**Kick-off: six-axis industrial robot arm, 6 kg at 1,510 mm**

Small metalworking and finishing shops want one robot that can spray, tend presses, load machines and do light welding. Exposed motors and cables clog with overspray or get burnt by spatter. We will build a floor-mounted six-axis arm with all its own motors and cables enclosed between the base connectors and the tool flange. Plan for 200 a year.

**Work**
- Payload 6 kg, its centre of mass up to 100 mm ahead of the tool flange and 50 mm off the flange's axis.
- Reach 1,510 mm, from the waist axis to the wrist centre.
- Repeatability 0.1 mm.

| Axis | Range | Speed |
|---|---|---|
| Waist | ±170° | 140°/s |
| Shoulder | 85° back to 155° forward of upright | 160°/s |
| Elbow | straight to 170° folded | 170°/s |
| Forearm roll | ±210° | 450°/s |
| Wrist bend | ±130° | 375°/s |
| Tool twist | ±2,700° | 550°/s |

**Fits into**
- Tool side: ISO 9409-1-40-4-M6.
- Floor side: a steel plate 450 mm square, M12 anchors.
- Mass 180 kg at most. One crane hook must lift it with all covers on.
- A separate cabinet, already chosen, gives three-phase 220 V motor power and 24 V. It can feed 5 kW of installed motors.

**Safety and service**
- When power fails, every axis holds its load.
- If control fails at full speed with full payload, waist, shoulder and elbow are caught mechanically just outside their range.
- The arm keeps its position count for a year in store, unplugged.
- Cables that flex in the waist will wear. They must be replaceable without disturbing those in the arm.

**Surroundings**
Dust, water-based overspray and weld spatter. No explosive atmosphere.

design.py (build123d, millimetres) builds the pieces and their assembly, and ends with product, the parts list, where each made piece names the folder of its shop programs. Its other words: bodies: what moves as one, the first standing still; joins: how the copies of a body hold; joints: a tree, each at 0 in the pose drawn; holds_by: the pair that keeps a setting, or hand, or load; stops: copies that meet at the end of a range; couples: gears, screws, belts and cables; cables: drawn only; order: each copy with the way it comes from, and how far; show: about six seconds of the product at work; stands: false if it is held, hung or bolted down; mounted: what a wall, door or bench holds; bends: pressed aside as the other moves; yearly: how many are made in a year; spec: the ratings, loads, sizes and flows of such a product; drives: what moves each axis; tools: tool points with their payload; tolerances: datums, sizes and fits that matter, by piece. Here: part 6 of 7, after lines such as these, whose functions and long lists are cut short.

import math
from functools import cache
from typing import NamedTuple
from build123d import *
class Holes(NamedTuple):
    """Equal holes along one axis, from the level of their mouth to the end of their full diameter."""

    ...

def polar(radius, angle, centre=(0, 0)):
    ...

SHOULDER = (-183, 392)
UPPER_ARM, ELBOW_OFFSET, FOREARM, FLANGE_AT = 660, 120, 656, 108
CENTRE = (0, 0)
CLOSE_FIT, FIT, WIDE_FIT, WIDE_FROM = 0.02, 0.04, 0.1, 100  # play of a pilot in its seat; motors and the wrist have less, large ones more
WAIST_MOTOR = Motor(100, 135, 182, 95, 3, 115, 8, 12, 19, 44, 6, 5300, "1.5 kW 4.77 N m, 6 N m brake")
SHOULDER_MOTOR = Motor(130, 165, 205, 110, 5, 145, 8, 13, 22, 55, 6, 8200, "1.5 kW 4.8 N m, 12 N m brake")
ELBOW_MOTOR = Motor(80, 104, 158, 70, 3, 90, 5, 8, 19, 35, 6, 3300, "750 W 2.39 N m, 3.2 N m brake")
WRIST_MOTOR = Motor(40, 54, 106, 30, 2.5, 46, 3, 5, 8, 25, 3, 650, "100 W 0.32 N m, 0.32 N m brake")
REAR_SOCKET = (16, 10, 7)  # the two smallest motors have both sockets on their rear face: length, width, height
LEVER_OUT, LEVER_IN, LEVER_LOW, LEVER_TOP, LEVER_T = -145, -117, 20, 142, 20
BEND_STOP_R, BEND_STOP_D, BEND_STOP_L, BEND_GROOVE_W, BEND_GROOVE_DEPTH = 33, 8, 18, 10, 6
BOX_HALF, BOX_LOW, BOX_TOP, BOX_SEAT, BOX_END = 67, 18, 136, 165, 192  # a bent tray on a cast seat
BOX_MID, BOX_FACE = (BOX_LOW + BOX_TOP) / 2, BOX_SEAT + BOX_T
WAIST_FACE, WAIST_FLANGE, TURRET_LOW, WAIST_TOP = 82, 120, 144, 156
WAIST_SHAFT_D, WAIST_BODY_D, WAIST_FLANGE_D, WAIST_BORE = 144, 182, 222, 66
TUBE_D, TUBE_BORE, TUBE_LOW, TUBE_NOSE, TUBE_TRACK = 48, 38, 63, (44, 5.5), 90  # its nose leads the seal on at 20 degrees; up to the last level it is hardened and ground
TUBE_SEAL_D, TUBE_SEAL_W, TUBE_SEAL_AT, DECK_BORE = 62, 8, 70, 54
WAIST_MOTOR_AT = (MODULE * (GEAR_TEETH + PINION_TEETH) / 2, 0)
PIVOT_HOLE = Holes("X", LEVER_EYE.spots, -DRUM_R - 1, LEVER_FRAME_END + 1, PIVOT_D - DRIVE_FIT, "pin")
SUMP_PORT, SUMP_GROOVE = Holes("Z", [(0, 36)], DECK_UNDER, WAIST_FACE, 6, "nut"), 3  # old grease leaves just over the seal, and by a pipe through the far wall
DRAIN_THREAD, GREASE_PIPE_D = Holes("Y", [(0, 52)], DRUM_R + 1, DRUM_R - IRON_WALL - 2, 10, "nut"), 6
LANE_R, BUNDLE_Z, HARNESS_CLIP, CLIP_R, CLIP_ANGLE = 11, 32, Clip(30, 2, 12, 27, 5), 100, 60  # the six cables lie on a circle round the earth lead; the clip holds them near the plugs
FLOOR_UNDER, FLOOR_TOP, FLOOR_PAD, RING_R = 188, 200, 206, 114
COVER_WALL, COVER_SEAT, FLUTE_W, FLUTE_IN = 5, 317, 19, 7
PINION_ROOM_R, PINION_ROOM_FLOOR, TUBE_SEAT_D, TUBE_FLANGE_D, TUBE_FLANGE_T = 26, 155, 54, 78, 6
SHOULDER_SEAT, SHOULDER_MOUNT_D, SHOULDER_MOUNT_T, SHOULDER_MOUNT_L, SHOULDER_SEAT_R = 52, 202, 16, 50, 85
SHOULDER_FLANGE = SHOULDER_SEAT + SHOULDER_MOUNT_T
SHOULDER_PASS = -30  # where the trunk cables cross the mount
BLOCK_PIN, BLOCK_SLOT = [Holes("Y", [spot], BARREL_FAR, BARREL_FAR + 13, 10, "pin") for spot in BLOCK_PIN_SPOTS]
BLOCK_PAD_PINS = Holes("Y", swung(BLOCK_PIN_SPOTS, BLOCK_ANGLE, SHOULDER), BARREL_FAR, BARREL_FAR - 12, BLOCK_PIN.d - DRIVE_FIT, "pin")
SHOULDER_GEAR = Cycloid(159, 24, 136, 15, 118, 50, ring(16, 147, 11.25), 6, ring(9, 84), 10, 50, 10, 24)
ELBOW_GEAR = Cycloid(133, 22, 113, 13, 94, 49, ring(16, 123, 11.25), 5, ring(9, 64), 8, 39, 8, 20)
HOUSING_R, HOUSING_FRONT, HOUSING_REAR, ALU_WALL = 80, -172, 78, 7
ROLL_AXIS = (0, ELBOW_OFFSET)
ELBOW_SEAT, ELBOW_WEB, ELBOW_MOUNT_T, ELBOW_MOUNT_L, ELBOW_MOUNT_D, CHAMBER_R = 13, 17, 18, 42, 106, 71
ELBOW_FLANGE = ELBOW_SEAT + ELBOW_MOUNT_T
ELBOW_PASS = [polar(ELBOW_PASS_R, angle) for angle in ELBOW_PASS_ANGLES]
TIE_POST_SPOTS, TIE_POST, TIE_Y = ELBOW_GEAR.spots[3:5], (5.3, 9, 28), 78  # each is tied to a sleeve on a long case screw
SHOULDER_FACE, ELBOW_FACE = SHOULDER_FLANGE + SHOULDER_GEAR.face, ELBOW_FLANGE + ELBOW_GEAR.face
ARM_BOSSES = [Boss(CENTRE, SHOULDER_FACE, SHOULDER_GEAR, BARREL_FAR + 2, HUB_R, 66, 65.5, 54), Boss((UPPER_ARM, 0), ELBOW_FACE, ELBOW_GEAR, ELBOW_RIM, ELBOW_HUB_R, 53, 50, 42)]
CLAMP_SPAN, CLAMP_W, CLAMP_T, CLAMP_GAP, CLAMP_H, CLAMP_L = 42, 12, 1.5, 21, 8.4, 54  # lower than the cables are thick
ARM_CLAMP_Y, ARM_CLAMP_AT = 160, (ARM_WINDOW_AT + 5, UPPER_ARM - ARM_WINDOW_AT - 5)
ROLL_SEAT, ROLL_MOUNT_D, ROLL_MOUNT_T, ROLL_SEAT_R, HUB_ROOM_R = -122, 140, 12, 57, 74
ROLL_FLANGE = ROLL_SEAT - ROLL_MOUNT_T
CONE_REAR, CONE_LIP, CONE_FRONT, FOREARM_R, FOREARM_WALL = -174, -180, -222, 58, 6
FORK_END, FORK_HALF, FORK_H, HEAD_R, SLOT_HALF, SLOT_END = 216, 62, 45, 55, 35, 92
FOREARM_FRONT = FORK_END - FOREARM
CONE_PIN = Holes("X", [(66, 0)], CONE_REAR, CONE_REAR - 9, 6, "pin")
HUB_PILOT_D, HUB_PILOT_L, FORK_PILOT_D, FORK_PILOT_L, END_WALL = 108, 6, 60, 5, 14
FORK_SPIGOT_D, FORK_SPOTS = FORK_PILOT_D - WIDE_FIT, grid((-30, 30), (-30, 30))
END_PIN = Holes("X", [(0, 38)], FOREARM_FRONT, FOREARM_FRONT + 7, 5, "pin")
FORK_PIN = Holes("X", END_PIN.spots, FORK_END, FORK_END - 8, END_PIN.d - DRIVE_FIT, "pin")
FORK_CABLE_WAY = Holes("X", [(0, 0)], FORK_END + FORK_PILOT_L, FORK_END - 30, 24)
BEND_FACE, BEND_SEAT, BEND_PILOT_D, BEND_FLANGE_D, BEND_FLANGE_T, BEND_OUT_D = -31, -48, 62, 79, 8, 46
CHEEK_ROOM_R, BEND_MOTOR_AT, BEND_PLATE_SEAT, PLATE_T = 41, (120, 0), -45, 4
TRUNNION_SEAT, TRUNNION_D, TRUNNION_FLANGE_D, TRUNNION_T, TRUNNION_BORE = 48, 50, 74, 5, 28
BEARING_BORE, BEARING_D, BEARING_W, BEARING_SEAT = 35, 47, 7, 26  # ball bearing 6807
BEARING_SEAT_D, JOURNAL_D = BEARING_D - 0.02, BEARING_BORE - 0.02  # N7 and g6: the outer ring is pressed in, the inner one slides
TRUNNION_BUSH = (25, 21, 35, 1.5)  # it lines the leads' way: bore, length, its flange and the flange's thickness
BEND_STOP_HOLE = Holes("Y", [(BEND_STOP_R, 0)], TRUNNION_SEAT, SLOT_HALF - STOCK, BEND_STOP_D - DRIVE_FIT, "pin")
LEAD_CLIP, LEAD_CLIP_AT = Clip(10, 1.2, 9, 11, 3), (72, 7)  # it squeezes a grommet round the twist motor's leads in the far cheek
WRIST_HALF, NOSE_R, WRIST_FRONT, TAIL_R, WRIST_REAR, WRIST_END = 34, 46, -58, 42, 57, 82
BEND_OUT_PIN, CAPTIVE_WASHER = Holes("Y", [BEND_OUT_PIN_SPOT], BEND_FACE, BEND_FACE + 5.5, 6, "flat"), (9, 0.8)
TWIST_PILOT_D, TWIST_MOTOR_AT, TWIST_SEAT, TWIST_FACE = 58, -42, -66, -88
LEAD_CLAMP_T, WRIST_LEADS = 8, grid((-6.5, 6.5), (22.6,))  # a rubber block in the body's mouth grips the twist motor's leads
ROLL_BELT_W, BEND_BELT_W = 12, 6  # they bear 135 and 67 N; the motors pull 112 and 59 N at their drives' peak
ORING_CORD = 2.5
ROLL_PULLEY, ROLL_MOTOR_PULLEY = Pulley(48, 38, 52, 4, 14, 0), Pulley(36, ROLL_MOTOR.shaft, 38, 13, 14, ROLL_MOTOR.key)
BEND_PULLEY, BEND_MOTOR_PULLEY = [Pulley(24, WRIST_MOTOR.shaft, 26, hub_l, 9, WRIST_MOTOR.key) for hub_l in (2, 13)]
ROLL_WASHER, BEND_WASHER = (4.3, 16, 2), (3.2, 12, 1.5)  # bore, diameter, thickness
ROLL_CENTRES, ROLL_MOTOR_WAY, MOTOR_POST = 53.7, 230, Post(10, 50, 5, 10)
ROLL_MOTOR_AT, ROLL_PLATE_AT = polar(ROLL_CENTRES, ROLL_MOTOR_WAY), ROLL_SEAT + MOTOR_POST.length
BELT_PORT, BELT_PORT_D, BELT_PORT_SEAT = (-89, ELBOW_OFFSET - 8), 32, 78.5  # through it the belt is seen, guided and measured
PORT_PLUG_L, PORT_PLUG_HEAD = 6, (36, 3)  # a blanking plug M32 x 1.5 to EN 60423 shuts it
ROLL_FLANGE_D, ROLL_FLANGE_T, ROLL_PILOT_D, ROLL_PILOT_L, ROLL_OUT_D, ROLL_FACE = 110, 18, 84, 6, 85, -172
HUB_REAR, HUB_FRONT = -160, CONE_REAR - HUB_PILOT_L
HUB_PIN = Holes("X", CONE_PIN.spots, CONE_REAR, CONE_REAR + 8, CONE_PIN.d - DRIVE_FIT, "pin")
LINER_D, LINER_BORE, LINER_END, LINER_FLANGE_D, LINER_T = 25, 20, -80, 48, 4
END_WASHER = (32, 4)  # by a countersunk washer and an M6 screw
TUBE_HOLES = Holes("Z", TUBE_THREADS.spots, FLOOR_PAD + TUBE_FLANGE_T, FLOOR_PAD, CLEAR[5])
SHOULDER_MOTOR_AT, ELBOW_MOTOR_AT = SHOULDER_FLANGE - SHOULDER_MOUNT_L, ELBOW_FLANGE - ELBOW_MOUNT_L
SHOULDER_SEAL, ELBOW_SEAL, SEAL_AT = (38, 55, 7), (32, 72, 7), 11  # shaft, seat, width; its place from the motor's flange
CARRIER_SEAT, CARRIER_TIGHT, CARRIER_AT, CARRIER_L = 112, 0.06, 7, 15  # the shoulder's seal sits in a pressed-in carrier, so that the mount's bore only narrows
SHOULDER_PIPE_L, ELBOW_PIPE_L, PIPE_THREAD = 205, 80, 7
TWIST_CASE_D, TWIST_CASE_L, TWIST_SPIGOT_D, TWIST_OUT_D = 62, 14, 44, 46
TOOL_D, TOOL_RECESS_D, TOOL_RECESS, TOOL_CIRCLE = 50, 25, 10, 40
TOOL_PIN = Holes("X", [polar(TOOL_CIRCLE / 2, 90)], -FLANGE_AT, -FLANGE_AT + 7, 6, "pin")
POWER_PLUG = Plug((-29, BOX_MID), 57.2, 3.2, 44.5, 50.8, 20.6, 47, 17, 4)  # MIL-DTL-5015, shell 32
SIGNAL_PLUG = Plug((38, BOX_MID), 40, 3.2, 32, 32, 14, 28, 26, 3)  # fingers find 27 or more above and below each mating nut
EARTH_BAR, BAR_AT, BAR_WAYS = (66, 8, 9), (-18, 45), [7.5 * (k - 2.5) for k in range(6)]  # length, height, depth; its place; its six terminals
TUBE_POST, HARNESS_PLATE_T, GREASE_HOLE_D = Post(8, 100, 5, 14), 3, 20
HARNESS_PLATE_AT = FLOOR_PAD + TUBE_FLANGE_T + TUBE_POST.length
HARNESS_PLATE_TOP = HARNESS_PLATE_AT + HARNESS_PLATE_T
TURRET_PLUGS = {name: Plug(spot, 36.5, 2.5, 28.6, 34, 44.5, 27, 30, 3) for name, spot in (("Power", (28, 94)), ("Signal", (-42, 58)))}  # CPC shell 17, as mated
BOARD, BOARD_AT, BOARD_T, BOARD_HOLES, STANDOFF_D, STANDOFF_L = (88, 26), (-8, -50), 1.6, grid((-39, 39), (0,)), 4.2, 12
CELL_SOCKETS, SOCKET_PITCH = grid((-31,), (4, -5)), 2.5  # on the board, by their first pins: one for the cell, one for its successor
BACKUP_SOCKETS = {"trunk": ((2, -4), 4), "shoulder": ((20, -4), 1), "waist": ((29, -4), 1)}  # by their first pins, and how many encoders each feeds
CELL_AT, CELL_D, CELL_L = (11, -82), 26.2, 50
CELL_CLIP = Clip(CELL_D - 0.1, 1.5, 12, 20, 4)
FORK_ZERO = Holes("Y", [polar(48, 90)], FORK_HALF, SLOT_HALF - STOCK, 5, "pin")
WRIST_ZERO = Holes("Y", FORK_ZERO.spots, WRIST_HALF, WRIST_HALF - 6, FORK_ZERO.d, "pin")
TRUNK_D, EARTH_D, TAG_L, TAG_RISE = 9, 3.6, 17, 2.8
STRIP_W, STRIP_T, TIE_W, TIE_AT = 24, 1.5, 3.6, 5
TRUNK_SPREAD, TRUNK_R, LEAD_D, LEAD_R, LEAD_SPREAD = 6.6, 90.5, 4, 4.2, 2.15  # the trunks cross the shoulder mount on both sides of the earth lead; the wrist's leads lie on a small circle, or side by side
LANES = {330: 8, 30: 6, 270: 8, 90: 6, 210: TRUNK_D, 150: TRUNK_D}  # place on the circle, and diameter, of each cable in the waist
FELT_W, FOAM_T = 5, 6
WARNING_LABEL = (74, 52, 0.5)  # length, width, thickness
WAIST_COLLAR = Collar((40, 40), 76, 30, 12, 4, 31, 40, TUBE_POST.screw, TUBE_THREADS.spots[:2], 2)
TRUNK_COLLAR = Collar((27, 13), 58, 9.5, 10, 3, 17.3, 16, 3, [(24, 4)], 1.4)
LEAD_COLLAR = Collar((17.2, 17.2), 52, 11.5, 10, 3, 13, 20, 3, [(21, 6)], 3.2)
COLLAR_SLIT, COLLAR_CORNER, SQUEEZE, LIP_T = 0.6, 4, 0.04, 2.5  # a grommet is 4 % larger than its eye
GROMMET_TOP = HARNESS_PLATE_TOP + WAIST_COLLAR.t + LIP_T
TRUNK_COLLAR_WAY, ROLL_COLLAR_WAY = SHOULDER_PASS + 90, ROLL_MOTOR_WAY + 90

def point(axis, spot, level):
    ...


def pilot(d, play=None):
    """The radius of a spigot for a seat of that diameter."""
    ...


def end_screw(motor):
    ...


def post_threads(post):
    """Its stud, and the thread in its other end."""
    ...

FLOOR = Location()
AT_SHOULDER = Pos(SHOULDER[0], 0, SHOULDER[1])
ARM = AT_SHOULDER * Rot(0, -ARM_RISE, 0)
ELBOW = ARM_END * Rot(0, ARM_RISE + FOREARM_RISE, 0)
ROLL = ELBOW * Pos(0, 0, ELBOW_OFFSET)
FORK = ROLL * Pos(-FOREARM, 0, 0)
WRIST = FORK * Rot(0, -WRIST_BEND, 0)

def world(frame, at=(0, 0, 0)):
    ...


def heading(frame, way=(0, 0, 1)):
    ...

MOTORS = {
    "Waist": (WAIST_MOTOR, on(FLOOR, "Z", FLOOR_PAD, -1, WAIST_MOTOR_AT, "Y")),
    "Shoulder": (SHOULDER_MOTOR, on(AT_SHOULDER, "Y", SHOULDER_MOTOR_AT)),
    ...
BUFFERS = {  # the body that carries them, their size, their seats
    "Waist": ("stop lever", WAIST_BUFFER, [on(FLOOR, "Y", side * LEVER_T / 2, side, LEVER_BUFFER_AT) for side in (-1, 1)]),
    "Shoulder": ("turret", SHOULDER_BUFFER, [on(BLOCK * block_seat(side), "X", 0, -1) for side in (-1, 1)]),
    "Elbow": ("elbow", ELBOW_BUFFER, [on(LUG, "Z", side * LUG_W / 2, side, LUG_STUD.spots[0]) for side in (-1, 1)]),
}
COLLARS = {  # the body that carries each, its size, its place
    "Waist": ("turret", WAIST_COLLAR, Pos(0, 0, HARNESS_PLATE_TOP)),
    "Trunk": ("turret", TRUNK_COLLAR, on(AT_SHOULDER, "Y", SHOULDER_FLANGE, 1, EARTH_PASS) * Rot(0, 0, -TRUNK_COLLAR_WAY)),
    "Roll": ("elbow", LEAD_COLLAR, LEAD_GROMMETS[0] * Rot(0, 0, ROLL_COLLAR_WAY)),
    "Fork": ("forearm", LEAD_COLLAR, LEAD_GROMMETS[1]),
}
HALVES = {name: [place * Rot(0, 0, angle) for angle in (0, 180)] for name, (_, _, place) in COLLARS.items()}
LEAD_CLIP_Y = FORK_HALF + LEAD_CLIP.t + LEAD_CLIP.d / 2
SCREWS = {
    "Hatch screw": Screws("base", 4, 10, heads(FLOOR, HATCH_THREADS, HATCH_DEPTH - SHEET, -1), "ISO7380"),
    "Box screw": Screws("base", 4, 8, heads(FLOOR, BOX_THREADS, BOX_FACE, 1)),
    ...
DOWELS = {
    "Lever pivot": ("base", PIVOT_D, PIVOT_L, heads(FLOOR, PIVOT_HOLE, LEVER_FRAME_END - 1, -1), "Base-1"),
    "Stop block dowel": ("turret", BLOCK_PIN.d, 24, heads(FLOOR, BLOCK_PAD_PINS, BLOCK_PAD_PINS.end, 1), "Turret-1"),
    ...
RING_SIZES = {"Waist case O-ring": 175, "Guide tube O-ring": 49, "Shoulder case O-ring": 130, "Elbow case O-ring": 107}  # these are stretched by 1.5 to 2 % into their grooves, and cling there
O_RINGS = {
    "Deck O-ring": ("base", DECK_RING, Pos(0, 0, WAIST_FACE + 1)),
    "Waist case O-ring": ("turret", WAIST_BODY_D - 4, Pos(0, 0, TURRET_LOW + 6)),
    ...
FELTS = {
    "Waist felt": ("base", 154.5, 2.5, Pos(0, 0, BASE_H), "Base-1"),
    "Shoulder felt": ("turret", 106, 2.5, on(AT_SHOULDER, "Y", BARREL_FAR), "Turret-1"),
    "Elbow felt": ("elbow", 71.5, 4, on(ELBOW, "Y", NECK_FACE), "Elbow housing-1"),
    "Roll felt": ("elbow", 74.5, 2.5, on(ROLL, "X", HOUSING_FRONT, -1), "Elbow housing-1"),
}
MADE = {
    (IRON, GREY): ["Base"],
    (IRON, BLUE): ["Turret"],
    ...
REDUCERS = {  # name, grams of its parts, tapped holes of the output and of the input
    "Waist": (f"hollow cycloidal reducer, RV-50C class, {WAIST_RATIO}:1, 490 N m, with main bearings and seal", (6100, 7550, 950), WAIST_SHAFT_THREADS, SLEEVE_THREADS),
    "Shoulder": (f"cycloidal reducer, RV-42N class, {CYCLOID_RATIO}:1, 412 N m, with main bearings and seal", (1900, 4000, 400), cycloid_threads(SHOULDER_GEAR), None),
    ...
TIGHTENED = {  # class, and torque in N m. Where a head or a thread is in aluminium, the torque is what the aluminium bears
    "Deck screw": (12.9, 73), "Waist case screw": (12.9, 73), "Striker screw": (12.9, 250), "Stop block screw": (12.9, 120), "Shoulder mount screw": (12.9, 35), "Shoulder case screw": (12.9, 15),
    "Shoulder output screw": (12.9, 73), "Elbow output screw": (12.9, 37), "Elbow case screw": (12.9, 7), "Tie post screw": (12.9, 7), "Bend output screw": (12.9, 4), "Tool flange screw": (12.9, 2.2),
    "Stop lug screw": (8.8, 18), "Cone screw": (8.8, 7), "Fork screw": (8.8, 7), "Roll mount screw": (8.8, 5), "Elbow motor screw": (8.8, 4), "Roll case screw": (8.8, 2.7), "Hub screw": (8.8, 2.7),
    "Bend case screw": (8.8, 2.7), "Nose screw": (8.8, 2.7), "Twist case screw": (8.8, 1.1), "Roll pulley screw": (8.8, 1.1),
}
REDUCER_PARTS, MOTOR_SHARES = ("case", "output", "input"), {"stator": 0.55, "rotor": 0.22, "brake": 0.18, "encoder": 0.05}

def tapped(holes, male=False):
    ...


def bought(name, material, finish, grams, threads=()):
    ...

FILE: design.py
def piece_list():
    pieces = {name: {"folder": name.lower().replace(" ", "_"), "material": material, "finish": finish} for (material, finish), names in MADE.items() for name in names}
    for joint, (motor, _) in MOTORS.items():
        name, grams, out_threads, in_threads = REDUCERS[joint]
        for part, share in zip(REDUCER_PARTS, grams):
            pieces[f"{joint} reducer {part}"] = bought(name, "steel", "steel", share, tapped({"output": out_threads, "input": in_threads}.get(part)))
        name = f"AC servo motor, frame {motor.frame}, 220 V {motor.rating} 24 V, 3000 rpm (5000 allowed), 23-bit absolute encoder, keyed shaft with seal"
        shaft_end = Holes("Z", [CENTRE], motor.shaft_length, motor.shaft_length - 2.5 * end_screw(motor), end_screw(motor))
        for part, share in MOTOR_SHARES.items():
            finish = {"rotor": "steel", "encoder": "dark red plastic"}.get(part, "black paint")
            pieces[f"{joint} {part}"] = bought(name, "steel", finish, motor.grams * share, tapped(shaft_end if part == "rotor" else None))
    for name, (_, d, length, _, standard) in SCREWS.items():
        lock = "thread sealant" if name.endswith("plug") else "thread lock"
        grade = "class {}, {} N m, ".format(*TIGHTENED[name]) if name in TIGHTENED else ""
        pieces[name] = {"bought": f"{standard} M{d}x{length}, {grade}{lock}", "finish": "blackened steel"}
        if standard == "ISO10644":
            shank = Holes("Z", [CENTRE], 0, CAPTIVE_WASHER[1] - length, d)
            pieces[name] = bought(f"socket screw M{d}x{length} with captive hardened washer {CAPTIVE_WASHER[0]}, ISO 10644, {grade}{lock}", "steel", "blackened steel", 2, tapped(shank, True))
    for name, (_, d, length, _, _) in DOWELS.items():
        pieces[name] = bought(f"hardened dowel pin ISO 8734 {d}m6x{length}", "steel", "steel", d * d * length / 162)
    for joint, (_, buffer, _) in BUFFERS.items():
        name = f"polyurethane stop buffer {buffer.d}x{buffer.length}, 90 Shore A, with stud M{buffer.stud}x{buffer.stud_length}"
        pieces[f"{joint} buffer"] = bought(name, "TPU", "black rubber", buffer.d**2 * buffer.length / 1130)
        pieces[f"{joint} buffer foot"] = bought(name, "steel", "zinc steel", buffer.d**2 / 55, tapped(Holes("Z", [CENTRE], 0, -buffer.stud_length, buffer.stud), True))
    for name, post in {"Motor post": MOTOR_POST, "Tube post": TUBE_POST}.items():
        stud, thread = post_threads(post)
        pieces[name] = bought(f"hexagon spacer M{post.screw}x{post.length}, male and female", "steel", "zinc steel", post.flats**2 * post.length / 150, tapped(stud, True) + tapped(thread))
    for name, length in {"Shoulder grease pipe": SHOULDER_PIPE_L, "Elbow grease pipe": ELBOW_PIPE_L}.items():
        pieces[name] = bought(f"grease nipple extension M6, {length} long, with cone nipple DIN 71412", "steel", "zinc steel", 4 + length / 6, tapped(Holes("Z", [CENTRE], 0, -PIPE_THREAD, GREASE_PIPE_D), True))
    for name, (_, radius, thickness, _, _) in FELTS.items():
        pieces[name] = bought(f"self-adhesive oiled wool felt strip {FELT_W} x {thickness}, {round(math.pi * (2 * radius + FELT_W))} long", "felt", "dark grey felt", radius * thickness / 80)
    for name, (_, bore, _) in O_RINGS.items():
        pieces[name] = {"bought": f"ORING {bore}x{ORING_CORD}", "material": "rubber NBR", "finish": "black rubber"}
    for name, bore in RING_SIZES.items():
        pieces[name] = bought(f"O-ring ISO 3601 {bore} x {ORING_CORD}, 70 Shore A", "rubber NBR", "black rubber", max(1, bore / 50))
    for name, sizes in {"Waist seal": (TUBE_D, TUBE_SEAL_D, TUBE_SEAL_W), "Shoulder seal": SHOULDER_SEAL, "Elbow seal": ELBOW_SEAL}.items():
        pieces[name] = bought("rotary shaft lip seal DIN 3760 {}x{}x{}".format(*sizes), "rubber FKM", "brown rubber", sizes[1] / 3)
    for name in ("inner", "outer"):
        pieces[f"Wrist bearing {name} ring"] = bought(f"sealed ball bearing 6807-2RS {BEARING_BORE}x{BEARING_D}x{BEARING_W}", "steel", "steel", 14)
    drain_threads = tapped(Holes("Z", [CENTRE], 0, DRAIN_THREAD.end - DRAIN_THREAD.mouth, DRAIN_THREAD.d), True) + tapped(Holes("Z", [CENTRE], 5, -5, 6))
    return pieces | {
        "Standoff": {"bought": f"STANDOFF M3x{STANDOFF_L}"},
        "Pinion washer": bought("countersunk shaft end washer GN 184, {}x{}".format(*END_WASHER), "steel", "blackened steel", 23),
        "Roll washer": bought("thick washer {}x{}x{}".format(*ROLL_WASHER), "steel", "zinc steel", 3),
        "Bend washer": bought("thick washer {}x{}x{}".format(*BEND_WASHER), "steel", "zinc steel", 1),
        "Bend pad": bought(f"polyurethane pad {BEND_GROOVE_W}x{BEND_GROOVE_DEPTH}, 90 Shore A", "TPU", "black rubber", 1),
        "Roll belt": bought(f"timing belt HTD 3M-234-{ROLL_BELT_W}", "rubber CR", "black rubber", 8),
        "Bend belt": bought(f"timing belt HTD 3M-312-{BEND_BELT_W}", "rubber CR", "black rubber", 5),
        "Belt port plug": bought(f"slotted nylon blanking plug M{BELT_PORT_D}x1.5", "PA6", "black plastic", 5, tapped(Holes("Z", [CENTRE], 0, -PORT_PLUG_L, BELT_PORT_D), True)),
        "Drain elbow": bought(f"push-in elbow M6 for pipe {GREASE_PIPE_D}", "brass", "nickel", 14, tapped(Holes("Z", [CENTRE], 0, PIPE_THREAD, SUMP_PORT.d), True)),
        "Drain pipe": bought(f"grease line {GREASE_PIPE_D}x1 with bulkhead end M{DRAIN_THREAD.d} and port M6", "steel", "zinc steel", 22, drain_threads),
        "Power plug": bought("panel connector MS3102E32-7P, keyed, 500 V, 7 poles of 23 A with leading earth and 28 of 13 A", "aluminium", "nickel", 110),
        "Signal plug": bought("panel connector WS28, 26 poles, keyed, 400 V 5 A", "zinc", "nickel", 70),
        "Turret power plug": bought("circular connector pair CPC 17-28 with cable clamps, keyed, standard sex, 28 crimp contacts, 250 V 7.5 A", "PA6 V0", "black plastic", 55),
        "Turret signal plug": bought("circular connector pair CPC 17-28 with cable clamps, keyed, reverse sex, 28 crimp contacts, 250 V 7.5 A", "PA6 V0", "black plastic", 55),
        "Power connector": bought("in-line connector pair, 24 poles at 4.2, keyed and latched, 600 V 9 A", "PA6 V0", "white plastic", 30),
        "Signal connector": bought("in-line connector pair, 24 poles at 3, keyed and latched, 250 V 5 A", "PA6 V0", "black plastic", 14),
        "Earth bar": bought("earth bar, six screw terminals to 6 mm2", "brass", "brass", 38),
        "Earth tag": bought("ring terminal M5 for 2.5 mm2, serrated", "copper", "nickel", 2),
        "Earth washer": {"bought": "ISO7089 M6"},
        "Harness clip": bought(f"rubber-lined P-clip DIN 3016 {HARNESS_CLIP.d} x {HARNESS_CLIP.width}", "steel", "zinc steel", 16),
        "Lead clip": bought(f"nylon P-clip {LEAD_CLIP.d}", "PA6", "white plastic", 1),
        "Clip grommet": bought(f"split lipped cable grommet {LEAD_CLIP.d}, two holes", "rubber NBR", "black rubber", 1),
        "Trunnion bush": bought(f"flanged polymer bush {TRUNNION_BUSH[0]}x{TRUNNION_BORE}x{TRUNNION_BUSH[1]}", "acetal (POM)", "grey plastic", 5),
        "Waist grommet": bought(f"split lipped cable grommet {WAIST_COLLAR.eye[0]}, seven holes, 70 Shore A", "rubber NBR", "black rubber", 24),
        "Trunk grommet": bought("split lipped cable grommet {}x{}, three holes, 70 Shore A".format(*TRUNK_COLLAR.eye), "rubber NBR", "black rubber", 4),
        "Lead grommet": bought(f"split lipped cable grommet {LEAD_COLLAR.eye[0]}, four holes, 70 Shore A", "rubber NBR", "black rubber", 5),
        "Tie post": bought("spacer sleeve {}x{}x{}".format(*TIE_POST), "steel", "zinc steel", 10),
        **{name: bought(f"cable tie {length} x {TIE_W}", "PA6", "black plastic", 1) | {"flexible": True} for name, length in (("Cable tie", 100), ("Power connector tie", 200), ("Signal connector tie", 140))},
        "Cover foam": bought(f"self-adhesive closed-cell EPDM foam strip {COVER_WALL} x {FOAM_T}", "foam", "black rubber", 3),
        "Warning label": bought("self-adhesive aluminium label {}x{}, warning of an overhead load, with the words: keep out from under the load".format(*WARNING_LABEL), "aluminium", "#f5c400 paint", 5),
        "Backup cell": bought("primary cell ER26500 3.6 V 8.5 Ah, with lead and keyed plug", "steel", "green plastic", 53),
        "Cell clip": bought("nylon P-clip 26", "PA6", "white plastic", 4),
    }


PAIRS = ["Standoff", "Tie post", "Cable tie", "Power connector tie", "Signal connector tie", "Arm cover", "Cable clamp", "Motor post", "Fork cover", "Bend pad", "Waist collar", "Trunk collar"]


def copies(*names):
    """Every copy of the pieces named; a name that ends in a number is that copy alone."""
    counts = {name: len(row[3]) for name, row in (SCREWS | DOWELS).items()} | dict.fromkeys(PAIRS + [part for joint in BUFFERS for part in buffer_parts(joint)], 2) | {"Tube post": len(TUBE_HOLES.spots)}
    return [copy for name in names for copy in ([name] if name[-1].isdigit() else [f"{name}-{k + 1}" for k in range(counts.get(name, 1))])]


def buffer_parts(joint, copy=""):
    return [f"{joint} buffer{copy}", f"{joint} buffer foot{copy}"]


def motor_case(joint):
    return [f"{joint} {part}" for part in ("stator", "brake", "encoder")]


BODIES = {
    "base": ["Base", "Base hatch", "Connector box", "Power plug", "Signal plug", "Earth bar", "Earth tag-1", "Earth washer", "Harness clip", "Waist seal", "Drain elbow", "Drain pipe", "Waist reducer output"],
    "stop lever": ["Stop lever", *buffer_parts("Waist")],
    "turret": ["Turret", "Turret cover", "Guide tube", "Waist reducer case", *motor_case("Waist"), "Shoulder cap", "Shoulder mount", "Seal carrier", "Shoulder seal", "Shoulder reducer case", *motor_case("Shoulder"),
               "Cover foam", "Waist grommet", "Trunk grommet", "Tube post", "Harness plate", "Standoff", "Battery board", "Cell clip", "Backup cell", "Shoulder grease pipe", "Stop block", *buffer_parts("Shoulder"),
               "Waist collar", "Trunk collar", "Coil drum", "Turret power plug", "Turret signal plug", "Earth tag-3", "Earth tag-4"],
    "waist gear": ["Centre gear", "Waist reducer input"],
    "waist rotor": ["Waist rotor", "Waist pinion", "Pinion washer"],
    "upper arm": ["Upper arm", "Arm cover", "Cable clamp", "Shoulder clamp ring", "Elbow clamp ring", "Earth tag-2", "Warning label-2", "Shoulder reducer output", "Elbow reducer output"],
    "shoulder rotor": ["Shoulder rotor", "Shoulder reducer input"],
    "elbow": ["Elbow housing", "Elbow cap", "Rear cover", "Elbow mount", "Elbow seal", "Elbow reducer case", *motor_case("Elbow"), "Elbow grease pipe", "Stop lug", *buffer_parts("Elbow"),
              "Tie post", "Cable tie", "Roll mount", "Roll reducer case", "Motor post", "Roll motor plate", "Roll belt", *motor_case("Roll"), "Belt port plug", "Lead grommet-1", "Lead collar-1", "Lead collar-2",
              "Connector strip", "Power connector", "Signal connector", "Power connector tie", "Signal connector tie", "Warning label-1"],
    "elbow rotor": ["Elbow rotor", "Elbow reducer input"],
    "forearm": ["Forearm tube", "Forearm hub", "Roll liner", "Roll reducer output", "Fork", "Fork cover", "Bend reducer case", "Bend motor plate", "Bend belt", *motor_case("Bend"),
                "Lead grommet-2", "Lead collar-3", "Lead collar-4", "Trunnion", "Trunnion bush", "Lead clip", "Clip grommet", "Wrist bearing inner ring"],
    "roll input": ["Roll reducer input", "Roll pulley"],
    "roll rotor": ["Roll rotor", "Roll motor pulley", "Roll washer"],
    "wrist": ["Wrist body", "Wrist cap", "Bend pad", "Lead clamp", "Wrist bearing outer ring", "Bend reducer output", "Twist mount", "Nose", "Twist reducer case", *motor_case("Twist")],
    "bend input": ["Bend reducer input", "Bend pulley", "Bend washer-1"],
    "bend rotor": ["Bend rotor", "Bend motor pulley", "Bend washer-2"],
    "flange": ["Tool flange", "Twist reducer output"],
    "twist rotor": ["Twist rotor", "Twist reducer input"],
}
COLLAR_PIECES = {
    "Waist": copies("Waist grommet", "Waist collar"),
    "Trunk": copies("Trunk grommet", "Trunk collar"),
    "Roll": ["Lead grommet-1", "Lead collar-1", "Lead collar-2"],
    "Fork": ["Lead grommet-2", "Lead collar-3", "Lead collar-4"],
}


def body(name):
    return copies(*BODIES[name], *[piece for piece, row in (SCREWS | DOWELS | O_RINGS | FELTS).items() if row[0] == name])


# ---------------------------------------------------------------- Axes

UP, DOWN, NEAR, FAR, FRONT, REAR = (0, 0, 1), (0, 0, -1), (0, -1, 0), (0, 1, 0), (-1, 0, 0), (1, 0, 0)


def hinge(name, parent, moves, frame, way, limits=None, drawn=0):
    """limits: the range from the axis's own zero; drawn: where it stands now."""
    joint = {"name": name, "type": "hinge", "on": parent, "moves": moves, "at": world(frame), "axis": heading(frame, way)}
    return joint | ({"range": [round(limit - drawn, 1) for limit in limits]} if limits else {})


def reduced(follows, joint, ratio):
    return {"follows": follows, "drive": joint.lower(), "ratio": ratio, "between": copies(f"{joint} reducer input", f"{joint} reducer output"), "unit": True}


def drive(joint, rated, peak, speed):
    return {"joint": joint.lower(), "by": copies(f"{joint} stator", f"{joint} rotor"), "rated": rated, "peak": peak, "speed": speed, "brake": True}


# ---------------------------------------------------------------- Fits that are held closer than the general tolerance


def fit(axis, d, level, spot=CENTRE, size="H7", position=0.05, ra=1.6):
    return {"at": [round(v, 2) for v in point(axis, spot, level)], "d": d, "size": size, "position": position, "ra": ra}


def spigot(axis, d, level, size="h7"):
    return fit(axis, 2 * pilot(d), level, size=size)


def dowel_fits(*pins, position=0.05):
    return [fit(pin.axis, pin.d, (pin.mouth + pin.end) / 2, spot, position=position) for pin in pins for spot in pin.spots]


def seal_seat(seal, motor_at):
    return fit("Y", seal[1], motor_at + SEAL_AT + seal[2] / 2, size="H8")


def drive_seats(motor, gear, motor_at, flange):
    """The input gear rides on the motor's shaft, so motor and reducer share one axis within the 0.03 that such reducers ask for."""
    return [fit("Y", gear.body_d, flange - 6, size="H6", position=0.03), fit("Y", motor.pilot, motor_at + 2, size="H6", position=0.03)]


def pulley_bore(pulley):
    return [fit("Z", pulley.bore, 2)]


FITS = {
    "Base": [fit("Z", WAIST_SHAFT_D, WAIST_FACE + 2), fit("Z", TUBE_SEAL_D, TUBE_SEAL_AT + 4, size="H8"), fit("X", PIVOT_HOLE.d, LEVER_OUT - 8, PIVOT_HOLE.spots[0], position=0.2)],
    "Turret": [fit("Z", WAIST_BODY_D, TURRET_LOW + 6, position=0.08), fit("Y", SHOULDER_MOUNT_D, SHOULDER_SEAT + 6, SHOULDER, position=0.1), fit("Z", WAIST_MOTOR.pilot, FLOOR_PAD - 2, WAIST_MOTOR_AT, position=0.08),
               fit("Z", TUBE_SEAT_D, FLOOR_PAD - 4, position=0.08), *dowel_fits(BLOCK_PAD_PINS, position=0.1)],
    "Guide tube": [spigot("Z", TUBE_SEAT_D, FLOOR_PAD - 3, "h9"), fit("Z", TUBE_D, TUBE_SEAL_AT + 5, size="h11", ra=0.4)],  # the seal's track, to DIN 3760
    "Stop block": dowel_fits(BLOCK_PIN),
    "Shoulder mount": [spigot("Y", SHOULDER_MOUNT_D, SHOULDER_SEAT + 6), *drive_seats(SHOULDER_MOTOR, SHOULDER_GEAR, SHOULDER_MOTOR_AT, SHOULDER_FLANGE), fit("Y", CARRIER_SEAT, SHOULDER_MOTOR_AT + SEAL_AT, size="H6")],
    "Seal carrier": [fit("Y", CARRIER_SEAT + CARRIER_TIGHT, SHOULDER_MOTOR_AT + SEAL_AT, size="js6"), seal_seat(SHOULDER_SEAL, SHOULDER_MOTOR_AT)],
    "Upper arm": [fit("Y", boss.gear.shaft_d, boss.face - 2, boss.spot, "H8", 0.1) for boss in ARM_BOSSES],
    "Elbow housing": [fit("Y", ELBOW_MOUNT_D, ELBOW_SEAT - 6, size="H8"), fit("X", ROLL_MOUNT_D, ROLL_SEAT - 4, ROLL_AXIS, "H8", 0.1)],
    "Elbow mount": [spigot("Y", ELBOW_MOUNT_D, ELBOW_SEAT - 6), *drive_seats(ELBOW_MOTOR, ELBOW_GEAR, ELBOW_MOTOR_AT, ELBOW_FLANGE), seal_seat(ELBOW_SEAL, ELBOW_MOTOR_AT)],
    "Roll mount": [spigot("X", ROLL_MOUNT_D, ROLL_SEAT - 4), fit("X", ROLL_PILOT_D, ROLL_FLANGE + 3)],
    "Roll pulley": pulley_bore(ROLL_PULLEY),
    "Roll motor pulley": pulley_bore(ROLL_MOTOR_PULLEY),
    "Bend pulley": pulley_bore(BEND_PULLEY),
    "Bend motor pulley": pulley_bore(BEND_MOTOR_PULLEY),
    "Forearm hub": [spigot("X", HUB_PILOT_D, CONE_REAR - 3), fit("X", ROLL_OUT_D, HUB_REAR - 6), *dowel_fits(HUB_PIN)],
    "Forearm tube": [fit("X", HUB_PILOT_D, CONE_REAR - 3, size="H8"), fit("X", FORK_PILOT_D, FOREARM_FRONT + 3, size="H8"), *dowel_fits(CONE_PIN, END_PIN)],
    "Fork": [fit("Y", BEND_PILOT_D, BEND_SEAT + 6), fit("Y", TRUNNION_D, TRUNNION_SEAT - 6), fit("X", FORK_SPIGOT_D, FORK_END + 2, size="h8"), *dowel_fits(FORK_PIN, BEND_STOP_HOLE, FORK_ZERO)],
    "Trunnion": [fit("Y", JOURNAL_D, BEARING_SEAT + 4, size="js6", position=0.02, ra=0.8), spigot("Y", TRUNNION_D, TRUNNION_SEAT - 6), fit("Y", TRUNNION_BORE, TRUNNION_SEAT)],
    "Wrist body": [fit("Y", BEND_OUT_D, BEND_FACE - 1.5), fit("Y", BEARING_SEAT_D, BEARING_SEAT + 3, size="JS7"), fit("X", TWIST_PILOT_D, WRIST_FRONT + 6), *dowel_fits(WRIST_ZERO)],
    "Twist mount": [spigot("X", TWIST_PILOT_D, WRIST_FRONT + 6), fit("X", WRIST_MOTOR.pilot, TWIST_MOTOR_AT - 2, size="H6", position=0.02), fit("X", TWIST_SPIGOT_D, TWIST_SEAT + 2, size="H6", position=0.02)],
    "Tool flange": [fit("X", TOOL_RECESS_D, -FLANGE_AT + 4), fit("X", TOOL_D - CLOSE_FIT, -FLANGE_AT + 4, size="js7"), fit("X", TWIST_OUT_D, TWIST_FACE + 1.5), *dowel_fits(TOOL_PIN)],
}
# The upper arm is measured from the shoulder reducer's face and pilot, and the elbow reducer's pilot
DATUMS = {"Upper arm": {"datums": [[0, SHOULDER_FACE, SHOULDER_GEAR.pin_r / 4], *[[boss.spot[0], boss.face - 2, boss.gear.shaft_d / 2] for boss in ARM_BOSSES]]}}
# The two drives' mounts are measured from their reducer's face and seat
DATUMS |= {f"{joint} mount": {"datums": [[gear.flange_d / 2 - 2, flange, 0], [gear.body_d / 2, flange - 6, 0]]} for joint, gear, flange in (("Shoulder", SHOULDER_GEAR, SHOULDER_FLANGE), ("Elbow", ELBOW_GEAR, ELBOW_FLANGE))}


# ---------------------------------------------------------------- Order of assembly


def put(frame, way, travel, *names):
    return {"put": copies(*names) if names[0][0] != "@" else list(names), "from": heading(frame, way), "travel": travel}


def put_along(frame, moves, name):
    return {"put": copies(name) if name[0] != "@" else [name], "path": [[round(a - b, 3) for a, b in zip(world(frame, move), world(frame))] for move in moves]}


def first(*names):
    return {"put": copies(*names)}


def driven(name, depth=0):
    """Drives a set of screws; depth: how far below the outside their heads lie."""
    return put(SCREWS[name].places[0], UP, SCREWS[name].length + depth + 5, name)


def group(name, *steps):
    return {"group": name, "steps": list(steps)}


def reducer(joint):
    return [f"{joint} reducer {part}" for part in REDUCER_PARTS]


def motor(joint):
    return [f"{joint} {part}" for part in MOTOR_SHARES]


def screw_in_buffers(joint):
    _, buffer, places = BUFFERS[joint]
    return [put(place, UP, buffer.stud_length + 2, *buffer_parts(joint, f"-{k + 1}")) for k, place in enumerate(places)]


def wound(belt):
    """A belt is endless: it is slipped over its pulleys with the motor slid in, then tensioned."""
    return {"put": copies(belt), "in_place": "wound"}


def tied(*names):
    return {"put": copies(*names), "in_place": "tied"}


def cycloid_drive(joint, frame, seal, *case_screws):
    """The dowel is pressed in while an anvil still reaches the back of the output. Then seal and reducer go on to their mount."""
    return [
        group(f"{joint} reducer", first(*reducer(joint)), put(frame, FAR, 20, f"{joint} dowel"), put(frame, NEAR, 50, f"{joint} case O-ring"), put(frame, FAR, 10, f"{joint} face O-ring")),
        group(f"{joint} drive", first(f"{joint} mount"), put(frame, FAR, 55, seal), put(frame, FAR, 60, f"@{joint} reducer"), *case_screws),
    ]


def shut_collar(name):
    """The halves are drawn shut round the grommet and its cables, before they are screwed down."""
    (rubber, *halves), screw = COLLAR_PIECES[name], SCREWS[f"{name} cross screw"]
    return group(f"{name} collar", first(rubber), *[put(place, FAR, 30, half) for place, half in zip(HALVES[name], halves)],
                 *[put(place, UP, screw.length + 5, copy) for place, copy in zip(screw.places, copies(f"{name} cross screw"))])


def fit_motor(joint, frame, travel):
    """The motor goes in under its cap, and is changed the same way; a key reaches the input screw through the grease outlet."""
    return [put(frame, NEAR, travel, *motor(joint)), driven(f"{joint} motor screw", 200), driven(f"{joint} input screw", 50), put(frame, NEAR, 230, f"{joint} grease pipe")]


ROLL_MOTOR_PATH = [(21, 8, 20), (0, 6, 7), (185, 0, 0)]  # off its posts, in toward the housing's axis, and out by the rear

# The base is built up on a stand that leaves its hatch free. The finished robot is lifted off it by an eye bolt in place of the lifting plug, with no cover off
ORDER = [
    group("Waist reducer", first(*reducer("Waist")), put(FLOOR, UP, 30, "Waist case O-ring"), put(FLOOR, DOWN, 10, "Deck O-ring"), put(FLOOR, UP, 20, "Centre gear"), driven("Centre gear screw", 10)),
    group("Turret", first("Turret"), put(FLOOR, DOWN, 50, "@Waist reducer"), driven("Waist case screw", 40), driven("Striker screw"), driven("Waist grease plug", 310)),
    group("Stop lever", first("Stop lever"), *screw_in_buffers("Waist")),
    group("Stop block", first("Stop block"), *screw_in_buffers("Shoulder")),
    group("Stop lug", first("Stop lug"), *screw_in_buffers("Elbow")),
    group("Guide tube", first("Guide tube"), put(FLOOR, DOWN, 150, "Guide tube O-ring")),
    *[shut_collar(name) for name in COLLARS],
    group("Lead clip", first("Lead clip"), put(FORK, REAR, 20, "Clip grommet")),
    group("Harness plate", first("Harness plate"), put(FLOOR, DOWN, 20, "Standoff"), put(FLOOR, UP, 10, "Battery board"), driven("Board screw"), put(FLOOR, UP, 10, "Cell clip"), driven("Cell clip screw", 25),
          put(FLOOR, REAR, 60, "Backup cell")),
    group("Waist motor", first(*motor("Waist")), put(FLOOR, DOWN, 50, "Waist pinion"), put(FLOOR, DOWN, 10, "Pinion washer"), driven("Pinion screw")),
    group("Seal carrier", first("Seal carrier"), put(FLOOR, NEAR, 20, "Shoulder seal")),
    *cycloid_drive("Shoulder", FLOOR, "@Seal carrier", driven("Shoulder case screw", 30)),
    *cycloid_drive("Elbow", ELBOW, "Elbow seal"),
    group("Roll drive", first("Roll mount"), put(ROLL, FRONT, 50, *reducer("Roll")), driven("Roll case screw", 25), put(ROLL, REAR, 35, "Roll pulley"), driven("Roll pulley screw"), put(ROLL, REAR, 30, "Motor post")),
    group("Roll motor", first("Roll motor plate"), put(ROLL, REAR, 40, *motor("Roll")), driven("Roll motor screw", 115), put(ROLL, FRONT, 30, "Roll motor pulley"), put(ROLL, FRONT, 10, "Roll washer"),
          driven("Roll motor pulley screw")),
    group("Bend motor", first("Bend motor plate"), put(FORK, FAR, 35, *motor("Bend")), driven("Bend motor screw", 105), put(FORK, NEAR, 30, "Bend motor pulley"), put(FORK, NEAR, 10, "Bend washer-2"),
          driven("Bend motor pulley screw")),
    group("Twist drive", first("Twist mount"), put(WRIST, FRONT, 25, *reducer("Twist")), driven("Twist case screw", 10), put(WRIST, REAR, 35, *motor("Twist")), driven("Twist motor screw", 105), driven("Twist input screw", 20)),
    group("Wrist body", first("Wrist body"), put(WRIST, FAR, 10, "Bend pad")),

    group("Bend reducer", first(*reducer("Bend")), put(FORK, FAR, 15, "Bend dowel")),
    group("Forearm", first("Fork"), put(FORK, REAR, 20, "Fork dowel"), put(FORK, REAR, 20, "@Fork collar"), driven("Fork collar screw"), put(FORK, REAR, 30, "Forearm tube"), driven("Fork screw", 260), put(FORK, FRONT, 150, "@Wrist body"),
          put(FORK, NEAR, 45, "@Bend reducer"), driven("Bend case screw", 20), driven("Bend output screw", 90), put(FORK, FAR, 45, "Wrist bearing inner ring", "Wrist bearing outer ring"),
          put(FORK, FAR, 45, "Bend stop dowel"), put(FORK, FAR, 45, "Trunnion"), driven("Trunnion screw", 10), put(FORK, FAR, 35, "Trunnion bush"),
          put(FORK, NEAR, 20, "Bend pulley"), put(FORK, NEAR, 10, "Bend washer-1"), driven("Bend pulley screw"), put(FORK, NEAR, 140, "@Bend motor"), driven("Bend plate screw", 25),
          wound("Bend belt"),
          put(WRIST, FRONT, 145, "@Twist drive"), put(WRIST, FRONT, 30, "Nose"), driven("Nose screw", 20), put(WRIST, FRONT, 15, "Tool flange dowel"), put(WRIST, FRONT, 15, "Tool flange"),
          driven("Tool flange screw", 10), put(WRIST, REAR, 30, "Lead clamp"), put(WRIST, REAR, 20, "Wrist cap"), driven("Wrist cap screw", 20), put(FORK, FAR, 10, "@Lead clip"), driven("Lead clip screw", 10),
          put(FORK, NEAR, 20, "Fork cover-1"), driven("Belt cover screw", 20), put(FORK, FAR, 20, "Fork cover-2"), driven("Lead cover screw", 20)),
    group("Turret cover", first("Turret cover"), put(FLOOR, FRONT, 60, "Cover foam")),
    group("Connector strip", first("Connector strip"), put(ROLL, REAR, 10, "Power connector", "Signal connector"), tied("Power connector tie", "Signal connector tie")),
    group("Elbow", first("Elbow housing"), put(ELBOW, FAR, 110, "@Elbow drive"), driven("Elbow case screw", 30), put(ELBOW, FAR, 40, "Tie post"), driven("Tie post screw"), tied("Cable tie"),
          *fit_motor("Elbow", ELBOW, 120), put(ELBOW, FAR, 20, "Elbow felt"), put(ROLL, FRONT, 10, "Roll felt"), put(ROLL, FRONT, 110, "@Roll drive"), driven("Roll mount screw", 40),
          put(ROLL, FRONT, 25, "Forearm hub"), driven("Hub screw"), put(ROLL, FRONT, 20, "Hub dowel"), put(ROLL, FRONT, 110, "Roll liner"), driven("Liner screw"), put(ROLL, FRONT, 30, "@Forearm"), driven("Cone screw", 240),
          put_along(ROLL, ROLL_MOTOR_PATH, "@Roll motor"), wound("Roll belt"), driven("Jack screw"), driven("Roll plate screw", 155), put(ELBOW, FAR, 15, "Belt port plug"),
          put(ROLL, REAR, 170, "@Roll collar"), driven("Roll collar screw", 140), put(ELBOW, FAR, 15, "@Stop lug"), driven("Stop lug screw", 10), driven("Lifting plug")),
    group("Connector box", first("Connector box"), put(FLOOR, REAR, 60, "Power plug", "Signal plug"), driven("Power plug screw", 25), driven("Signal plug screw", 25), put(FLOOR, FRONT, 30, "Earth bar"), driven("Earth bar screw", 15)),
    first("Base"), put(FLOOR, UP, 80, "Waist seal"), put(FLOOR, UP, 10, "Waist felt"), put(FLOOR, UP, 130, "@Stop lever"), put(FLOOR, FRONT, 70, "Lever pivot"), put(FLOOR, UP, 80, "@Turret"), driven("Deck screw", 65),
    put(FLOOR, DOWN, 75, "Drain elbow"), put(FLOOR, FAR, 130, "Drain pipe"), driven("Drain plug"), put(FLOOR, UP, 10, "Earth washer"), driven("Outer earth screw"),
    put(FLOOR, UP, 450, "@Guide tube"), put(FLOOR, UP, 320, "Tube post"), put(FLOOR, UP, 320, "Waist motor O-ring"), put(FLOOR, UP, 350, "@Waist motor"), driven("Waist motor screw", 300),
    put(FLOOR, UP, 200, "@Harness plate"), put(FLOOR, UP, 200, "@Waist collar"), driven("Harness plate screw", 200),
    put(FLOOR, UP, 200, "Turret power plug", "Turret signal plug", "Earth tag-3", "Earth tag-4"), driven("Turret plug screw", 200), driven("Plate earth screw", 200),
    put(FLOOR, FAR, 130, "@Shoulder drive"), driven("Shoulder mount screw", 110), put(FLOOR, FAR, 100, "@Trunk collar"), driven("Trunk collar screw", 70),
    put(FLOOR, FAR, 100, "Coil drum"), driven("Coil drum screw", 115), *fit_motor("Shoulder", FLOOR, 320), put(FLOOR, FAR, 30, "Shoulder felt", "Stop block dowel"),
    put(FLOOR, FAR, 30, "@Stop block"), driven("Stop block screw", 35), put(ARM, FAR, 120, "Upper arm"), put(ARM, FAR, 55, "Shoulder clamp ring"), driven("Shoulder output screw", 50),
    put(ELBOW, NEAR, 60, "@Elbow"), put(ARM, FAR, 115, "Elbow clamp ring"), driven("Elbow output screw", 110), driven("Arm grease plug", 110),
    put_along(ARM, [(0, 6, 0), (12, 0, 0), (0, 50, 0)], "Earth tag-2"), driven("Arm earth screw", 50), put(ARM, FAR, 55, "Cable clamp"), driven("Cable clamp screw", 50),
    put(FLOOR, DOWN, 70, "Harness clip", "Earth tag-1"), driven("Harness clip screw", 50), driven("Earth screw", 65),
    put(FLOOR, REAR, 60, "@Connector box"), driven("Box screw", 30), put(ROLL, REAR, 10, "@Connector strip"), driven("Strip screw", 15), put(ROLL, REAR, 30, "Rear cover"), driven("Rear cover screw", 20),
    put(ELBOW, NEAR, 100, "Elbow cap"), driven("Elbow cap screw", 100), put(ARM, FAR, 10, "Arm cover"), driven("Arm cover screw"), put(FLOOR, NEAR, 20, "Shoulder cap"), driven("Shoulder cap screw", 40),
    put(ELBOW, NEAR, 10, "Warning label-1"), put(ARM, FAR, 10, "Warning label-2"),
    put_along(FLOOR, [(0, 0, 100), (260, 0, 0)], "@Turret cover"), driven("Turret cover screw", 120), put(FLOOR, DOWN, 10, "Base hatch"), driven("Hatch screw", 5),
]


# ---------------------------------------------------------------- Cables


def way(body, frame, *corners):
    """Corners of a cable's way, given in the frame of the link that holds it there."""
    return [(body, Vector(world(frame, corner))) for corner in corners]


def cable(d, finish, *ways):
    """A cable through its corners, each rounded as widely as the runs on both sides allow."""
    bodies, corners = zip(*[corner for one in ways for corner in one])
    runs = [b - a for a, b in zip(corners, corners[1:])]
    need = [0] + [math.tan(math.radians(a.get_angle(b)) / 2) for a, b in zip(runs, runs[1:])] + [0]
    through = [(bodies[0], corners[0], runs[0])]
    for k in range(1, len(runs)):
        radius = min(runs[j].length / max(need[j] + need[j + 1], 0.01) for j in (k - 1, k))
        through += [(bodies[k], corners[k] + runs[j].normalized() * side * radius * need[k], runs[j]) for j, side in ((k - 1, -1), (k, 1))]
    through.append((bodies[-1], corners[-1], runs[-1]))
    apart = [p for p, after in zip(through, through[1:]) if (p[1] - after[1]).length > 1] + through[-1:]
    return {"d": d, "finish": finish, "through": [[name, [round(v, 2) for v in at], [round(v, 4) for v in along.normalized()]] for name, at, along in apart]}


def beside(middle, offset):
    """Corners that keep their place beside a middle line, as a cable does in its bundle."""
    middle, offset = [Vector(corner) for corner in middle], Vector(offset)
    runs = [(b - a).normalized() for a, b in zip(middle, middle[1:])]
    corners = [middle[0] + offset]
    for corner, before, after in zip(middle[1:], runs, runs[1:]):
        mitre = offset.dot(after) / (1 + before.dot(after))
        corners.append(corner + offset - before * mitre)
        offset -= (before + after) * mitre
    return [tuple(corner) for corner in corners + [middle[-1] + offset]]


def coil(axis, radius, angles, levels):
    """The corners of a helix: one at each of a range of angles, rising evenly between two levels."""
    reach, rise = radius / math.cos(math.radians(angles.step / 2)), (levels[1] - levels[0]) / (len(angles) - 1)
    return [tuple(point(axis, polar(reach, angle), levels[0] + k * rise)) for k, angle in enumerate(angles)]


def along(axis, spot, *levels):
    return [tuple(point(axis, spot, level)) for level in levels]


# The waist's bundle runs in a braided sleeve: from the clip once round the base, then up the guide tube to the harness plate. Its free 0.9 m take the 170 degrees, most of them by bending in the loop
CLIP_HALF = HARNESS_CLIP.width / 2 + 1
BASE_LOOP = [(0, 0), (85, 0), (85, -136), (-82, -136), (-82, 162), polar(CLIP_HALF, CLIP_ANGLE + 90, polar(CLIP_R, CLIP_ANGLE)), polar(-CLIP_HALF, CLIP_ANGLE + 90, polar(CLIP_R, CLIP_ANGLE))]
POWER_REAR, SIGNAL_REAR, BAR_FACE = BOX_FACE - POWER_PLUG.rear, BOX_FACE - SIGNAL_PLUG.rear, BOX_SEAT - EARTH_BAR[2] + 1
TERMINALS = [(BAR_AT[0] + y, BAR_AT[1]) for y in BAR_WAYS]
FROM_THE_BOX = {  # by lane: its corners from the plug, and how far before the clip it joins the bundle
    330: ([*along("X", (-14, 80), POWER_REAR, 126), (118, 3, 48)], 59),
    270: ([*along("X", (-27, 83), POWER_REAR, 123), (96, -6, 32)], 53),
    210: ([*along("X", (-40, 70), POWER_REAR, 123), (115, -19, 30)], 68),
    30: ([*along("X", (45, 80), SIGNAL_REAR, 122), (113, 51, 47)], 45),
    90: ([*along("X", (39, 73), SIGNAL_REAR, 122), (124, 47, 37)], 54),
    150: ([*along("X", (30, 82), SIGNAL_REAR, 111), (115, 38, 40)], 67),
    "earth": ([*along("X", TERMINALS[5], BAR_FACE, 135), (116, 21, 39)], 55),
}


def up_the_waist(lane, top):
    """Power lies on the inside of the loop, signals on the outside, and the earth lead between them."""
    start, before = FROM_THE_BOX[lane]
    spot = CENTRE if lane == "earth" else polar(LANE_R, lane)
    join = polar(-before, CLIP_ANGLE + 90, polar(CLIP_R, CLIP_ANGLE))
    loop = beside([(0, 0, FLOOR_PAD), *[(x, y, BUNDLE_Z) for x, y in (*BASE_LOOP, join)]], (*spot, 0))
    return way("base", FLOOR, *start, *loop[:0:-1]) + way("turret", FLOOR, *along("Z", spot, GROMMET_TOP, top))


def to_the_plug(name, top):
    """Down into a trunk's plug on the harness plate."""
    plug = TURRET_PLUGS[name]
    return way("turret", FLOOR, *along("Z", plug.spot, top, HARNESS_PLATE_TOP + plug.flange_t + plug.front))


def from_the_socket(name, low, off=0):
    """Down out of the socket under that plug."""
    plug = TURRET_PLUGS[name]
    return way("turret", FLOOR, *along("Z", polar(off, 0, plug.spot), HARNESS_PLATE_TOP - plug.rear, low))


def from_the_board(name, top):
    (x, y), feeds = BACKUP_SOCKETS[name]
    return way("turret", FLOOR, *along("Z", (BOARD_AT[0] + x + feeds * SOCKET_PITCH / 2, BOARD_AT[1] + y), BOARD_TOP + 6, top))


# Round shoulder and elbow the two trunks lie side by side, each in a braided sleeve, in a loose coil that winds and unwinds like a clock spring.
# The shoulder's has three turns: at the ends of the range it still lies clear of its drum, and of the barrel
TRUNK_Y, TRUNK_PITCH = ARM_CLAMP_Y + CLAMP_H / 2, TRUNK_D + 0.3
SHOULDER_TURNS, SHOULDER_COIL, SHOULDER_COIL_R = range(16, 1067, 30), (108, 171.5), 95.5
ELBOW_TURNS, ELBOW_COIL, ELBOW_COIL_R = range(115, 926, 30), (110, 156), 63.5


def round_the_shoulder(side, turn_at, inward, layer):
    """Through the mount's collar and into the coil; the earth lead lies inward, in the groove between the trunks."""
    levels = [y + layer * TRUNK_PITCH for y in SHOULDER_COIL]
    spot, top = [polar(side * TRUNK_SPREAD + off / 3, TRUNK_COLLAR_WAY, polar(TRUNK_R - off, SHOULDER_PASS)) for off in (0, inward)]
    turns = coil("Y", SHOULDER_COIL_R - inward, SHOULDER_TURNS, levels)
    half = len(turns) // 2
    return (way("turret", AT_SHOULDER, *along("Y", spot, turn_at, SHOULDER_SEAT, SHOULDER_FLANGE + TRUNK_COLLAR.t), *along("Y", top, levels[0] - 2), *turns[:half])
            + way("upper arm", AT_SHOULDER, *turns[half:]))


def through_the_arm(side, leave, meet):
    """From one coil to the other, under both clamps; leave and meet: a corner, and where the straight run ends."""
    first_clamp, last_clamp = ARM_CLAMP_AT
    return way("upper arm", ARM, leave[0], *along("X", (TRUNK_Y, side * 5.2), leave[1], first_clamp - CLAMP_W / 2, last_clamp + CLAMP_W / 2, meet[1]), meet[0])


def round_the_elbow(layer, turn_at):
    """Out of the coil, and past its tie beside the reducer."""
    levels, spot = [y + layer * TRUNK_PITCH for y in ELBOW_COIL], ELBOW_PASS[1 - layer]
    turns = coil("Y", ELBOW_COIL_R, ELBOW_TURNS, levels)[1 - layer:][::-1]
    half = len(turns) // 2
    return way("upper arm", ELBOW, *turns[:half]) + way("elbow", ELBOW, *turns[half:], *along("Y", spot, levels[0], TIE_Y, turn_at))


def at_connector(joint, pole, *levels):
    """Corners along y from one end of an in-line connector, so far from its middle."""
    _, length, height, place = joint
    return along("Y", (HOUSING_REAR + STRIP_T + height / 2, ELBOW_OFFSET + place + pole), math.copysign(length / 2, levels[0]), *levels)


# The wrist's four leads are gripped by a collar at each end, and lie between them in a loose coil in the forearm tube: 1.3 m take the roll's 210 degrees
ROLL_COIL = [*along("X", CENTRE, FORK_CABLE_WAY.mouth - FOREARM, FORK_CABLE_WAY.mouth - FOREARM + LEAD_COLLAR.t + 12), *coil("X", 38, range(0, 1621, 60), (-374, -238)), *along("X", CENTRE, HUB_FRONT - 18, HUB_FRONT - 6)]


def to_the_fork(lane, joint, pole, turn_at, corner, meet_at):
    spot, rear = polar(LEAD_R, lane), ROLL_PLATE_AT + PLATE_T + LEAD_COLLAR.t + LIP_T
    return (way("elbow", ELBOW, *at_connector(joint, pole, turn_at), corner) + way("elbow", ROLL, *along("X", spot, meet_at, rear + 4, LINER_END))
            + way("forearm", ROLL, *beside(ROLL_COIL, (0, *spot))[::-1]))


def from_the_grommet(lane, turn_at, *corners):
    return way("forearm", FORK, *along("X", polar(LEAD_R, lane), FORK_CABLE_WAY.mouth - 10, turn_at), *corners)


def to_the_bend_motor(z, turn_at):
    return way("forearm", FORK, *along("X", (BEND_PLATE_SEAT + WRIST_MOTOR.length + REAR_SOCKET[2] / 2, z), turn_at, BEND_MOTOR_AT[0] + REAR_SOCKET[0] / 2))


def over_the_bend(side, turn_at, inward):
    """Through the clip, into a coil of two turns under the far cover that takes the bend's 130 degrees, and in through the trunnion's bush."""
    x, z = LEAD_CLIP_AT
    return way("forearm", FORK, *along("X", (LEAD_CLIP_Y, z + side * LEAD_SPREAD), turn_at, x + 6, x - 6, x - 13), (x - 30, 77, z - 3 + side * 2.5), *coil("Y", 24 - side * 2.3, range(-68, -924, -45), (77, 65)), inward)


def to_the_twist_motor(spot, *corners):
    socket = TWIST_MOTOR_AT + WRIST_MOTOR.length + REAR_SOCKET[2] / 2
    return way("wrist", WRIST, *corners, *along("X", spot, 30, WRIST_REAR - LEAD_CLAMP_T, socket), (socket, spot[0], REAR_SOCKET[0] / 2))


def from_tag(body, place, length):
    return way(body, place, (length, 0, TAG_RISE), (TAG_L, 0, TAG_RISE))


POWER, SIGNAL, EARTH, BACKUP = "orange rubber", "green rubber", "yellow plastic", "grey plastic"
CELL_Z, BOARD_TOP = HARNESS_PLATE_TOP + CELL_CLIP.t + CELL_CLIP.d / 2, HARNESS_PLATE_AT + STANDOFF_L + BOARD_T
CELL_PLUG = (BOARD_AT[0] + CELL_SOCKETS[0][0] + SOCKET_PITCH / 2, BOARD_AT[1] + CELL_SOCKETS[0][1])
CELL_LEAD = [*along("Z", CELL_PLUG, BOARD_TOP + 6, CELL_Z + 20), *along("X", (CELL_AT[1], CELL_Z), -30, CELL_AT[0] - CELL_L / 2)]
CABLES = [
    cable(LANES[330], POWER, up_the_waist(330, 362), way("turret", FLOOR, (35, 45, 368), *along("X", (57, 330), 59, 80))),
    cable(LANES[30], SIGNAL, up_the_waist(30, 366), way("turret", FLOOR, *along("X", (56, 364), 27, 80))),
